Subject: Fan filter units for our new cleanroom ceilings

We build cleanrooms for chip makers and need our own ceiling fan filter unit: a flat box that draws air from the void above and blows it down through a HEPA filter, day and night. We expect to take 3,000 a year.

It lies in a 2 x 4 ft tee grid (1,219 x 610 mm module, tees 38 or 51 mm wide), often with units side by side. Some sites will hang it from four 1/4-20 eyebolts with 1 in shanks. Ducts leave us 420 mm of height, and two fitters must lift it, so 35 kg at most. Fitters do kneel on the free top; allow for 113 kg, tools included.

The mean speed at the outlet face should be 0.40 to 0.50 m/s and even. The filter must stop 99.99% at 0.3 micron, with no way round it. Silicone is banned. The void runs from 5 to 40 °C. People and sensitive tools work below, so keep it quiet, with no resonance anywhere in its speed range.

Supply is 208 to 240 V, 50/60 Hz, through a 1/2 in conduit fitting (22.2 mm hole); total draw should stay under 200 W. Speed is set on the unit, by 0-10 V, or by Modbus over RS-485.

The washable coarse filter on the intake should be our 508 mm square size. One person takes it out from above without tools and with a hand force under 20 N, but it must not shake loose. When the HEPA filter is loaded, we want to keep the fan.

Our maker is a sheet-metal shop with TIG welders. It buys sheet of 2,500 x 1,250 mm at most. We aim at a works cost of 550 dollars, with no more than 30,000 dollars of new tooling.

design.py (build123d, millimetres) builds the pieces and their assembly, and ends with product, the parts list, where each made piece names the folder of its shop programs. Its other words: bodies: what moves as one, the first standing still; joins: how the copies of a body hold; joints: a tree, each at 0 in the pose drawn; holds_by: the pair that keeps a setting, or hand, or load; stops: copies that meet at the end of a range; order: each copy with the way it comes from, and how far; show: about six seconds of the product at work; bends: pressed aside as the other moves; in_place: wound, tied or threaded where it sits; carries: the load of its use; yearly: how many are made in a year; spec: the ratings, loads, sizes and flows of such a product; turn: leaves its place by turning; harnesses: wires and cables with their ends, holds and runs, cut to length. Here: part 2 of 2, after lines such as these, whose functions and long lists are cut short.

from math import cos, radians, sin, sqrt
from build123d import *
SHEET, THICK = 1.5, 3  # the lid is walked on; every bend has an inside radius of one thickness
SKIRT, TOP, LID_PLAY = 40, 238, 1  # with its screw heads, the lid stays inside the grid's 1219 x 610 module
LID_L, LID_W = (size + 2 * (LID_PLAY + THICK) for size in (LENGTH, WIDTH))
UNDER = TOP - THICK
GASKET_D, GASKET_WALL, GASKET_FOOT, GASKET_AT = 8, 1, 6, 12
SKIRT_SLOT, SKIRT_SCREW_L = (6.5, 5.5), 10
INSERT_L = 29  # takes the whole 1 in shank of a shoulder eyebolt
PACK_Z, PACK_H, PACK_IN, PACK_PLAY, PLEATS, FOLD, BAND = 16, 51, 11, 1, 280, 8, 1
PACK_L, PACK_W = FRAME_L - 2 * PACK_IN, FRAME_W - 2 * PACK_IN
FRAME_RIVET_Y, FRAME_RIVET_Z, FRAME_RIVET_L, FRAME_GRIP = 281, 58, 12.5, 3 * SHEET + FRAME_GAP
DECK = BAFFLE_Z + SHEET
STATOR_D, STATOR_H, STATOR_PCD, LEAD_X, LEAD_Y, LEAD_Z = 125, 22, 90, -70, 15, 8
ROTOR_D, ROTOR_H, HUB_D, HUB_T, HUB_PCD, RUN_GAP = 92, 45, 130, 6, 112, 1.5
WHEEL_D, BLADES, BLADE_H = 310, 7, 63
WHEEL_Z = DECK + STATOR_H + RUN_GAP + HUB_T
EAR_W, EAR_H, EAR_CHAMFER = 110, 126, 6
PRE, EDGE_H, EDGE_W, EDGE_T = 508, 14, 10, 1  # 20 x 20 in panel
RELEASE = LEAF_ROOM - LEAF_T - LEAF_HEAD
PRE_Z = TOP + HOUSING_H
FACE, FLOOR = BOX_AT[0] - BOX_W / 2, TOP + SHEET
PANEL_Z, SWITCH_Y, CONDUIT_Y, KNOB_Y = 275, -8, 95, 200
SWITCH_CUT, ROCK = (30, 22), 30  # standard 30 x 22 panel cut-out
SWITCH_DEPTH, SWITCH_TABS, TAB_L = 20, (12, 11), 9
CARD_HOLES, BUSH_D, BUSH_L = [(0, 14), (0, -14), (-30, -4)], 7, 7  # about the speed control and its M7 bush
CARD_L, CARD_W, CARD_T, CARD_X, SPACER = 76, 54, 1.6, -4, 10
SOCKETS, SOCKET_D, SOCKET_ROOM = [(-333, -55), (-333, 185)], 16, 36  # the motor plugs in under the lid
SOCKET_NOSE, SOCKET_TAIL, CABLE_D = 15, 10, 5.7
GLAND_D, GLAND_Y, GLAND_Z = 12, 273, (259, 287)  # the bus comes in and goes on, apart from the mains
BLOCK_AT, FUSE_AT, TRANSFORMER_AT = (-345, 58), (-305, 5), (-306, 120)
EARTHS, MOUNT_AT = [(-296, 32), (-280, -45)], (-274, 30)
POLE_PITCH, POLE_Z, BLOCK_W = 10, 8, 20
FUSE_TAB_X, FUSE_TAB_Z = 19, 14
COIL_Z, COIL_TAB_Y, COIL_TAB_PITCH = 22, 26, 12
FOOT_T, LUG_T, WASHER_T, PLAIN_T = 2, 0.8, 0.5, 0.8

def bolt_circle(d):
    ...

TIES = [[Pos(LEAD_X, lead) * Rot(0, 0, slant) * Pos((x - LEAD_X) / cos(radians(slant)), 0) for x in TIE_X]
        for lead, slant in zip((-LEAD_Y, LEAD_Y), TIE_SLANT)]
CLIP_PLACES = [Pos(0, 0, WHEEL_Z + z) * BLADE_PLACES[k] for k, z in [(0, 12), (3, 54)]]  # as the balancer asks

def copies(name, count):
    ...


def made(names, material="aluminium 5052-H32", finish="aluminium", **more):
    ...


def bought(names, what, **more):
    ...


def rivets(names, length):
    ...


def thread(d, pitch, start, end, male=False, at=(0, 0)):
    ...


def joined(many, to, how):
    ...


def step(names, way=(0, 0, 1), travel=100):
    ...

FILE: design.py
def round_the_skirt(name, outward=1):
    ten = copies(name, 10)
    return [step(some, Vector(way) * outward)
            for some, way in [(ten[:3], FRONT), (ten[3:5], RIGHT), (ten[5:8], BACK), (ten[8:], LEFT)]]


def end(on, by, at, out, **more):
    return {"on": on, "by": by, "at": at, "out": out, **more}


UP, DOWN, LEFT, RIGHT, FRONT, BACK = (0, 0, 1), (0, 0, -1), (-1, 0, 0), (1, 0, 0), (0, -1, 0), (0, 1, 0)
WHEEL = ["Impeller backplate-1", "Impeller shroud-1", *copies("Impeller blade", BLADES)]
HOUSING = ["Housing side-1", "Housing end-1", "Housing side-2", "Housing catch end-1"]
PANEL = [*copies("Prefilter edge", 4), *copies("Support wire", 3), "Prefilter foam-1"]
RAILS = ["Short rail-1", "Long rail-2", "Short rail-2", "Long rail-1"]  # each runs up to the corner of its number
MOTOR = "EC external-rotor fan motor 230 V 170 W 1800 rpm, 0-10 V input, speed and alarm outputs, with stall and thermal protection"
POT = "potentiometer 9 mm, 10k linear, M7 bush, slotted shaft"
SOCKET_COPIES = ["Power socket-1", "Signal socket-1"]
SOCKET = {"material": "brass", "finish": "nickel", "threads": [thread(SOCKET_D, 1.5, 0, SOCKET_TAIL, male=True)]}
# M12 S-coded 2 + PE, IEC 61076-2-111: contacts 1 and 3, and the leading earth contact
POWER = [("L switched", "1", "brown", 1.4), ("N switched", "3", "blue", 1.4), ("PE", "PE", "green-yellow", 0)]
SIGNALS = [("GND", "1", "black", 0.02), ("SPEED", "2", "yellow", 0.01), ("TACH", "3", "white", 0.01), ("ALARM", "4", "grey", 0.01)]


def switch_tab(side, level, **more):
    at = [FACE + SWITCH_DEPTH + TAB_L, SWITCH_Y + side * SWITCH_TABS[0] / 2, PANEL_Z + level * SWITCH_TABS[1] / 2]
    return end("Switch body-1", "spade 6.3", at, RIGHT, **more)


def pole(k):
    x, y = BLOCK_AT
    return end("Terminal block-1", "ferrule", [x + k * POLE_PITCH, y - BLOCK_W / 2, FLOOR + POLE_Z], FRONT)


def fuse_tab(side):
    return end("Fuse holder-1", "spade 6.3", [FUSE_AT[0] + side * FUSE_TAB_X, FUSE_AT[1], FLOOR + FUSE_TAB_Z], UP)


def earth(k, **more):
    return end(f"Earth stud-{k}", "ring M4", [*EARTHS[k - 1], FLOOR + WASHER_T], LEFT, row=UP, **more)


def winding(side, **more):
    x, y = TRANSFORMER_AT
    return end("Transformer-1", "spade 4.8", [x, y + side * COIL_TAB_Y, FLOOR + COIL_Z], (0, side, 0),
               row=RIGHT, pitch=COIL_TAB_PITCH, **more)


def socket_leads(k):
    return end(SOCKET_COPIES[k], "lead", [*SOCKETS[k], UNDER + SOCKET_TAIL], UP)


def motor_cable(name, k, plug, lengths, kind, cores):
    """One of the motor's own cables: tied down on the open baffle, and plugged in once that hangs under the lid."""
    return {"name": name, "after": "Motor screw-1",
            "ends": {"motor": end("Motor stator-1", "lead", [LEAD_X, (2 * k - 1) * LEAD_Y, DECK + LEAD_Z], LEFT),
                     "plug": end(SOCKET_COPIES[k], plug, [*SOCKETS[k], UNDER - SOCKET_NOSE], DOWN, after="Post screw-1")},
            "holds": {f"tie {n}": {"tie": "Centre baffle-1", "at": at.position + (0, 0, DECK + CABLE_D / 2),
                                   "along": -at.x_axis.direction} for n, at in enumerate(TIES[k], 1)},
            "runs": [["motor", lengths[0], "tie 1", lengths[1], "tie 2", lengths[2], "plug"]],
            "cables": [{"kind": kind, "d": CABLE_D, "from": "motor", "to": "plug",
                        "cores": [[net, pin, pin, colour, amps] for net, pin, colour, amps in cores]}]}


def link(name, net, colour, start, stop, length):
    """One mains wire inside the box."""
    return {"name": name, "after": "Ring nut-1", "ends": {"a": start, "b": stop}, "runs": [["a", length, "b"]],
            "wires": [[net, "a.1", "b.1", f"0.75 mm2 {colour}", 0 if net == "PE" else 1.5]]}


HARNESSES = [  # the installer lands the mains on the terminal block, and control cables on the field terminal
    link("Live to fuse", "L", "brown", pole(0), fuse_tab(1), 90),
    link("Fuse to switch", "L fused", "brown", fuse_tab(-1), switch_tab(1, 1), 50),
    link("Neutral to switch", "N", "blue", pole(-1), switch_tab(1, -1), 60),
    link("Earth", "PE", "green-yellow", pole(1), earth(1), 40),
    {"name": "Switched mains", "after": "Ring nut-1",
     "ends": {"socket": socket_leads(0), "switch": switch_tab(-1, 0, row=DOWN, pitch=SWITCH_TABS[1]),
              "primary": winding(-1), "earth": earth(2)},
     "holds": {"fork": {"at": [-320, -22, PANEL_Z], "along": LEFT},
               "mount": {"tie": "Tie mount-1", "at": [*MOUNT_AT, FLOOR + 7.5], "along": BACK}},
     "runs": [["socket", 80, "earth"], ["socket", 52, "fork", 45, "switch"], ["fork", 85, "mount", 70, "primary"]],
     "wires": [["L switched", "socket.1", "switch.1", "0.75 mm2 brown", 1.4],
               ["N switched", "socket.3", "switch.2", "0.75 mm2 blue", 1.4],
               ["PE", "socket.PE", "earth.1", "0.75 mm2 green-yellow"],
               ["L switched", "primary.1", "switch.1", "0.5 mm2 brown", 0.1],
               ["N switched", "primary.2", "switch.2", "0.5 mm2 blue", 0.1]]},
    {"name": "Card supply", "after": "Ring nut-1",
     "ends": {"secondary": winding(1), "card": {"board": "Control card-1", "ref": "J1"}},
     "runs": [["secondary", 92, "card"]],
     "wires": [["AC", "secondary.1", "card.1", "AWG22 yellow", 0.2], ["GND", "secondary.2", "card.2", "AWG22 black", 0.2]]},
    {"name": "Card signal", "after": "Ring nut-1",
     "ends": {"socket": socket_leads(1), "card": {"board": "Control card-1", "ref": "J2"}}, "runs": [["socket", 85, "card"]],
     "wires": [[net, f"socket.{n}", f"card.{n}", f"AWG22 {colour}", amps] for net, n, colour, amps in SIGNALS]},
    motor_cable("Motor power", 0, "M12 power 3", (103, 107, 105), "3x0.75 cable", POWER),
    motor_cable("Motor signal", 1, "M12 4", (124, 126, 115), "4x0.34 cable", SIGNALS),
]

product = {
    "name": "Ceiling fan filter unit",
    "yearly": 3000,
    "pieces": {
        **made(["Body half", "Lid", "Lid stiffener", "Lid plate", "End baffle", "Centre baffle", "Inlet ring",
                "Impeller backplate", "Impeller blade", "Impeller shroud", "Housing side", "Housing end",
                "Housing catch end", "Support wire", "Electrical box", "Box cover"]),
        **made(["Face guard"], finish="anodised aluminium"),
        **made(["Long rail", "Short rail"], "aluminium 6063-T6", "anodised aluminium"),
        **made(["Corner angle", "Motor beam", "Ear ledge", "Prefilter edge"], "aluminium 6063-T6"),
        **made(["Post"], "aluminium 6061-T6"),
        **made(["Leaf spring"], "stainless spring steel 301", "stainless steel", flexible=True),
        **made(["Prefilter foam"], "foam", "#33312f foam"),  # open-cell polyurethane, 20 pores an inch
        **made(["Baffle lining", "Lid lining"], "foam", "dark grey foam"),  # skinned acoustic polyurethane
        **made(["Long gasket", "Short gasket"], "foam", "black foam", tube=GASKET_D),  # extruded EPDM sponge
        **made(["Potting"], "cast polyurethane", "#e8e0c8 plastic"),
        **made(["Control card"], "FR4", "green plastic"),
        **made(["Warning label"], "polyester film", "#f2e500 plastic"),
        **made(["Notice label", "Serial label", "Rating label"], "polyester film", "white plastic"),
        **bought(["HEPA filter pack"],
                 f"HEPA filter media, mini-pleat pack {PACK_L:g} x {PACK_W:g} x {PACK_H}, 99.99% at 0.3 micron",
                 material="glass fibre paper", finish="white paper", grams=2200),
        **bought(["Motor stator"], MOTOR, material="aluminium", finish="aluminium", grams=1200,
                 threads=[thread(5, 0.8, 0, 12, at=at) for at in bolt_circle(STATOR_PCD)]),
        **bought(["Motor rotor"], MOTOR, material="steel", finish="black paint", grams=700,
                 threads=[thread(4, 0.7, 0, -HUB_T, at=at) for at in bolt_circle(HUB_PCD)]),
        **bought(["Balance clip"], "fan balancing clip 1 g", material="spring steel", finish="zinc steel"),
        **bought(["Finger guard"], "wire finger guard for a 250 fan inlet, four eyes", material="steel", finish="zinc steel"),
        **bought(["Switch body", "Switch rocker"], "snap-in rocker switch 30 x 22, two-pole, 250 V 16 A",
                 material="PA6 V0", finish="white plastic", grams=7),
        **bought(["Potentiometer"], POT, material="zinc", finish="nickel", grams=5,
                 threads=[thread(BUSH_D, 0.75, SPACER + BUSH_L, SPACER, male=True)]),
        **bought(["Speed shaft"], POT, material="aluminium", finish="nickel", grams=1),
        **bought(["Bush nut"], "panel nut M7 x 0.75", material="brass", finish="nickel",
                 threads=[thread(BUSH_D, 0.75, 0, 2.5)]),
        **bought(["Terminal block"], "screw terminal block 3-way 4 mm2 450 V, finger-safe", material="PA6 V0",
                 finish="white plastic", grams=22),
        **bought(["Fuse holder"], "covered fuse holder with fuse 5 x 20 T 2 A 250 V", material="PA6 V0",
                 finish="black plastic", grams=9),
        **bought(["Transformer"], "safety transformer 230 V to 24 V 10 VA with thermal fuse", material="steel",
                 finish="dark grey paint", grams=280),
        **bought(["Conduit plug"], "snap-in hole plug 7/8 in", material="PA6 V0", finish="black plastic"),
        **bought(["Tie mount"], "adhesive cable tie mount 19 x 19", material="PA6", finish="white plastic"),
        **bought(["Power socket"], "sealed panel socket M12 S-coded, 2 + PE, 630 V 12 A, with leads", **SOCKET),
        **bought(["Signal socket"], "sealed panel socket M12 A-coded, 4-pole, with leads", **SOCKET),
        **bought(["Socket nut"], "lock nut M16 x 1.5", material="brass", finish="nickel", threads=[thread(SOCKET_D, 1.5, 0, 5)]),
        **bought(["Field terminal"], "pluggable terminal block 4-way 3.81, header and screw plug", material="PA6 V0",
                 finish="green plastic"),
        **bought(["Field gland"], "cable gland M12 x 1.5 for 3 to 6.5 cable, with blanking pin", material="PA6",
                 finish="grey plastic", threads=[thread(GLAND_D, 1.5, 0, -8, male=True)]),
        **bought(["Field gland nut"], "gland lock nut M12 x 1.5", material="PA6", finish="grey plastic",
                 threads=[thread(GLAND_D, 1.5, 0, 5)]),
        **bought(["Hanging insert"], "long knurled closed-end rivet nut 1/4-20", material="steel", finish="zinc steel",
                 threads=[thread(6.35, 1.27, 0.8, SHEET - INSERT_L)], set=True),  # UNC, for an eyebolt
        **bought(["Spacer"], "hexagon spacer M3 x 10, tapped through", material="brass", finish="nickel",
                 threads=[thread(3, 0.5, 0, SPACER)]),
        **rivets(["End rivet", "Beam rivet"], 8),
        **rivets(["Box rivet", "Housing rivet"], 9.5),
        **rivets(["Plate rivet"], 11),
        **rivets(["Frame rivet"], FRAME_RIVET_L),
        **bought(["Leaf rivet"], "countersunk solid rivet 2.5 x 5", material="aluminium", finish="aluminium", set=True),
        **bought(["Corner sealant", "Foot sealant", "Rim sealant"], "polyurethane sealant, silicone-free",
                 material="polyurethane", finish="#b0b0b0 plastic"),
        **bought(["Toothed washer", "Cover washer"], "toothed lock washer DIN 6798 A 4.3",
                 material="steel", finish="zinc steel"),  # they also carry the earth to box and cover
        **bought(["Hub washer"], "ISO7089 M4"),
        **bought(["Baffle washer"], "large washer ISO 7093 M6", material="steel", finish="zinc steel"),
        **bought(["Skirt screw"], "serrated flange button screw M4 x 10", material="steel", finish="zinc steel",
                 threads=[thread(4, 0.7, 0, -SKIRT_SCREW_L, male=True)]),  # they also earth the body
        **bought(["Post screw", "Baffle screw"], "ISO7380 M6x16", finish="zinc steel"),
        **bought(["Motor screw"], "ISO7045 M5x12"),
        **bought(["Hub screw", "Cover screw"], "ISO7045 M4x8"),
        **bought(["Card screw", "Panel screw"], "ISO7045 M3x6"),
        **bought(["Stud"], "STUD M4x10"),
        **bought(["Earth stud", "Ring stud", "Stiffener stud"], "STUD M4x12"),
        **bought(["Nut", "Earth nut", "Ring nut", "Stiffener nut"], "ISO10511 M4"),
        **bought(["Clinch nut", "Wall nut"], "CLINCH M4"),
    },
    "bodies": {"cabinet": [], "rocker": ["Switch rocker-1"], "shaft": ["Speed shaft-1"], "panel": PANEL,
               "wheel": ["Motor rotor-1", *WHEEL, *copies("Hub washer", 4), *copies("Hub screw", 4), *copies("Balance clip", 2)]},
    "joins": [
        ["Body half-1", "Body half-2", "weld"],  # TIG butt seams in the middle of the end walls
        *[[f"Corner sealant-{k + 1}", f"Body half-{2 - k // 2}", "glue"] for k in range(4)],
        *[[strip, f"Body half-{k}", "glue"] for k in (1, 2) for strip in (f"Long gasket-{k}", *copies("Short gasket", 2))],
        *[[f"Long gasket-{k}", f"Short gasket-{n}", "glue"] for k in (1, 2) for n in (1, 2)],
        *[[f"Corner angle-{k + 1}", RAILS[(k + n) % 4], "glue"] for k in range(4) for n in (0, 1)],
        *joined(RAILS, "Face guard-1", "glue"),
        *joined([*RAILS, "HEPA filter pack-1"], "Potting-1", "glue"),
        *joined([*RAILS, *copies("Body half", 2)], "Foot sealant-1", "glue"),
        *joined([*RAILS, *copies("Body half", 2)], "Rim sealant-1", "glue"),
        *[[f"Baffle lining-{k + 1}", f"End baffle-{k // 2 + 1}", "glue"] for k in range(4)],
        *[[f"Lid lining-{k}", f"Lid plate-{k}", "glue"] for k in (1, 2)],
        *joined(["Warning label-1", "Notice label-1"], "Lid-1", "glue"),
        *joined(["Serial label-1", "Rating label-1"], "Body half-1", "glue"),
        *joined(copies("Hanging insert", 4), "Lid-1", "stake"),
        # Clinched: the sheet flows into their grooves, with no interference in the sizes
        *joined([*copies("Stiffener stud", 8), *copies("Ring stud", 4), *copies("Earth stud", 2)], "Lid-1", "press"),
        *joined([*copies("Stud", 6), *copies("Clinch nut", 2)], "Electrical box-1", "press"),
        *[[f"Wall nut-{k}", f"Body half-{1 + k // 5 % 2}", "press"] for k in range(1, 11)],
        *[[wall, HOUSING[k - 1], "weld"] for k, wall in enumerate(HOUSING)],  # TIG at the corners, in a jig
        *[[f"Ear ledge-{k + 1}", wall, "weld"] for k, wall in enumerate(HOUSING)],  # TIG tacks, inside
        *joined(copies("Leaf rivet", 2), "Leaf spring-1", "stake"),
        *[[blade, disc, "weld"] for blade in WHEEL[2:] for disc in WHEEL[:2]],  # TIG, at the tabs and the tips
        ["Balance clip-1", "Impeller blade-1", "clamp"], ["Balance clip-2", "Impeller blade-4", "clamp"],
        *[[PANEL[k], PANEL[(k + 1) % 4], "weld"] for k in range(4)],  # TIG at the mitres
        *[[wire, f"Prefilter edge-{k}", "weld"] for wire in copies("Support wire", 3) for k in (2, 4)],  # TIG tacks
        *joined(["Switch body-1", "Conduit plug-1"], "Electrical box-1", "snap"),
        *joined(["Potentiometer-1", "Field terminal-1"], "Control card-1", "solder"),
        ["Tie mount-1", "Electrical box-1", "glue"],
        # The glue here is releasable thread-locker, with a drop to seal each post screw's head
        *joined(copies("Hub screw", 4), "Motor rotor-1", "glue"),
        *joined(copies("Motor screw", 4), "Motor stator-1", "glue"),
        *[[f"{at} screw-{k}", f"Post-{k}", "glue"] for at in ("Post", "Baffle") for k in (1, 2, 3, 4)],
        *[[f"{at} screw-{k}", f"Spacer-{k}", "glue"] for at in ("Card", "Panel") for k in (1, 2, 3)],
    ],
    "joints": [
        {"name": "fan", "type": "hinge", "on": "cabinet", "moves": "wheel", "at": [0, 0, WHEEL_Z], "axis": DOWN},
        {"name": "power", "type": "hinge", "on": "cabinet", "moves": "rocker", "at": [FACE, SWITCH_Y, PANEL_Z],
         "axis": DOWN, "range": [0, ROCK], "holds_by": ["Switch body-1", "Switch rocker-1"]},
        {"name": "speed", "type": "hinge", "on": "cabinet", "moves": "shaft", "at": [FACE, KNOB_Y, PANEL_Z],
         "axis": RIGHT, "range": [0, 300], "holds_by": ["Potentiometer-1", "Speed shaft-1"]},
        {"name": "release", "type": "slide", "on": "cabinet", "moves": "panel", "at": [0, 0, PRE_Z], "axis": LEFT,
         "range": [0, RELEASE]},
    ],
    "stops": [{"joint": "release", "at": 0, "between": ["Prefilter edge-2", "Housing end-1"]},
              {"joint": "release", "at": RELEASE, "between": ["Prefilter edge-4", "Leaf rivet-1"]}],
    "bends": [["Leaf spring-1", "Prefilter edge-4"]],
    "order": [
        {"put": ["Long rail-1"]},
        step("Face guard-1", BACK), step("Short rail-1", RIGHT), step("Short rail-2", LEFT), step("Long rail-2", BACK),
        step(copies("Corner angle", 4)),
        step("HEPA filter pack-1"),
        {"put": ["Potting-1"], "in_place": "poured"},
        {"group": "body", "steps": [
            {"put": ["Body half-1"]}, step("Body half-2", BACK), *round_the_skirt("Wall nut", -1),
            {"put": copies("Corner sealant", 4), "in_place": "poured"}]},  # all sealant is gunned in
        {"put": ["Foot sealant-1"], "in_place": "poured"}, step("@body"), {"put": ["Rim sealant-1"], "in_place": "poured"},
        step(["Frame rivet-1", "Frame rivet-2"], RIGHT), step(["Frame rivet-3", "Frame rivet-4"], LEFT),
        *[each for k, way in [(1, RIGHT), (2, LEFT)] for each in (
            {"group": f"lined baffle {k}", "steps": [
                {"put": [f"End baffle-{k}"]}, step(copies("Baffle lining", 2 * k)[-2:], (-way[0], 0, 0))]},
            {"put": [f"@lined baffle {k}"], "path": [[-30 * way[0], 0, 0], [0, 0, 200]]},
            step(copies("End rivet", 3 * k)[-3:], way))],
        step(copies("Long gasket", 2)), step(copies("Short gasket", 2)),
        {"group": "impeller", "steps": [{"put": WHEEL[:1]}, step(WHEEL[2:]), step("Impeller shroud-1")]},
        {"group": "motor and wheel", "steps": [  # balanced as one in two planes to G6.3, and never parted again
            {"put": ["Motor stator-1", "Motor rotor-1"]}, step("@impeller"),
            step(copies("Hub washer", 4), travel=150), step(copies("Hub screw", 4), travel=150),
            *[{"put": [f"Balance clip-{k}"], "path": [at.y_axis.direction * -40, [0, 0, 100]]}
              for k, at in enumerate(CLIP_PLACES, 1)]]},
        {"group": "fan", "steps": [
            {"put": ["Motor beam-1"]}, step("Centre baffle-1"), step(copies("Beam rivet", 12)),
            step("@motor and wheel"), step(copies("Motor screw", 4), DOWN),
            step(copies("Post", 4), travel=150), step(copies("Baffle washer", 4), DOWN), step(copies("Baffle screw", 4), DOWN)]},
        {"group": "card", "steps": [
            {"put": ["Control card-1"]}, step("Field terminal-1", RIGHT), step(["Potentiometer-1", "Speed shaft-1"], LEFT),
            step(copies("Spacer", 3), LEFT), step(copies("Card screw", 3), RIGHT)]},
        {"group": "box", "steps": [
            {"put": ["Electrical box-1"]}, step(copies("Stud", 6), DOWN),
            *[{"put": [f"Clinch nut-{k}"], "path": [[0, 0, -5], [0, y, 0], [0, 0, 30]]} for k, y in [(1, 20), (2, -20)]],
            step(copies("Field gland", 2), RIGHT),
            {"put": copies("Field gland nut", 2), "path": [[-20, 0, 0], [0, -30, 0], [0, 0, 80]]},
            {"put": ["@card"], "path": [[30, 0, 0], [0, 0, 100]]},
            step(copies("Panel screw", 3), LEFT), step("Bush nut-1", LEFT),
            step(["Terminal block-1", "Fuse holder-1", "Transformer-1", "Tie mount-1"]), step(copies("Nut", 6)),
            step(["Switch body-1", "Switch rocker-1"], LEFT), step("Conduit plug-1", LEFT)]},
        {"group": "housing", "steps": [
            {"put": HOUSING[:1]}, step(HOUSING[1::2], travel=150), step(HOUSING[2], BACK),
            *[{"put": [f"Ear ledge-{k}"], "path": [Vector(way) * 30, [0, 0, 60]]} for k, way in enumerate([BACK, LEFT, FRONT, RIGHT], 1)],
            {"put": ["Leaf spring-1"], "path": [[30, 0, 0], [0, 0, 60]]}, step(copies("Leaf rivet", 2), LEFT)]},
        {"group": "top", "steps": [
            {"put": ["Lid-1"]}, step([*copies("Ring stud", 4), *copies("Earth stud", 2)], DOWN),
            step(copies("Stiffener stud", 8)), step(copies("Hanging insert", 4)),
            step("@housing"), step(copies("Housing rivet", 20), DOWN),
            step(copies("Lid stiffener", 2), DOWN), step(copies("Stiffener nut", 8), DOWN),
            step(copies("Lid plate", 2), DOWN), step(copies("Plate rivet", 20)),
            step(copies("Lid lining", 2), DOWN), step(SOCKET_COPIES, DOWN), step(copies("Socket nut", 2), travel=150),
            step(["Warning label-1", "Notice label-1"]), step("@box", travel=150), step(copies("Box rivet", 4), travel=150),
            step(copies("Toothed washer", 2), travel=150), step("@fan", DOWN), step(copies("Post screw", 4), travel=150),
            step("Inlet ring-1", travel=160), step("Finger guard-1", travel=150), step(copies("Ring nut", 4), travel=150),
            step(copies("Earth nut", 2), travel=150)]},
        step("@top", travel=200),  # its weight seats it on the walls, and the skirt's slots meet the nuts
        *round_the_skirt("Skirt screw"),
        step("Box cover-1"), step(copies("Cover washer", 2)), step(copies("Cover screw", 2)),
        {"group": "prefilter", "steps": [
            {"put": PANEL[:1]}, *[step(edge, way) for edge, way in zip(PANEL[1:3], (RIGHT, BACK))],
            step(copies("Support wire", 3), LEFT, PRE), step("Prefilter edge-4", LEFT),
            step("Prefilter foam-1")]},  # tucked under the flanges of the welded frame
        {"put": ["@prefilter"], "turn": {"at": [-PRE / 2, 0, PRE_Z - 170], "axis": FRONT, "angle": 2.2},
         "path": [[13, 0, 0], [0, 0, 50]]},  # one edge is pushed against the spring, the other lowered and let go
        step(["Serial label-1", "Rating label-1"], FRONT),
    ],
    "harnesses": HARNESSES,
    "show": [{"move": {"power": ROCK}, "seconds": 0.6}, {"move": {"speed": 240}, "seconds": 1.2},
             {"move": {"fan": 2160}, "seconds": 4.2, "steady": True}],
    "carries": [{"on": ["Lid-1"], "newtons": 1110}],  # a fitter, beside the prefilter and the box
    "spec": {"size": [LID_L, LID_W, TOP + EAR_H], "grams": 31100, "volts": 230, "watts": 170, "rpm": 1500,
             "range_c": [5, 40],
             "mates": [["Long rail-1", "FFU", [0, 0, 0], DOWN], *[[insert, "1/4-20"] for insert in copies("Hanging insert", 4)]],
             "flows": [{"of": "air", "bar": 0.003, "in": [0, 60, PRE_Z + EDGE_H], "out": [24, 5.5, 0.5], "bore": 180}]},
}
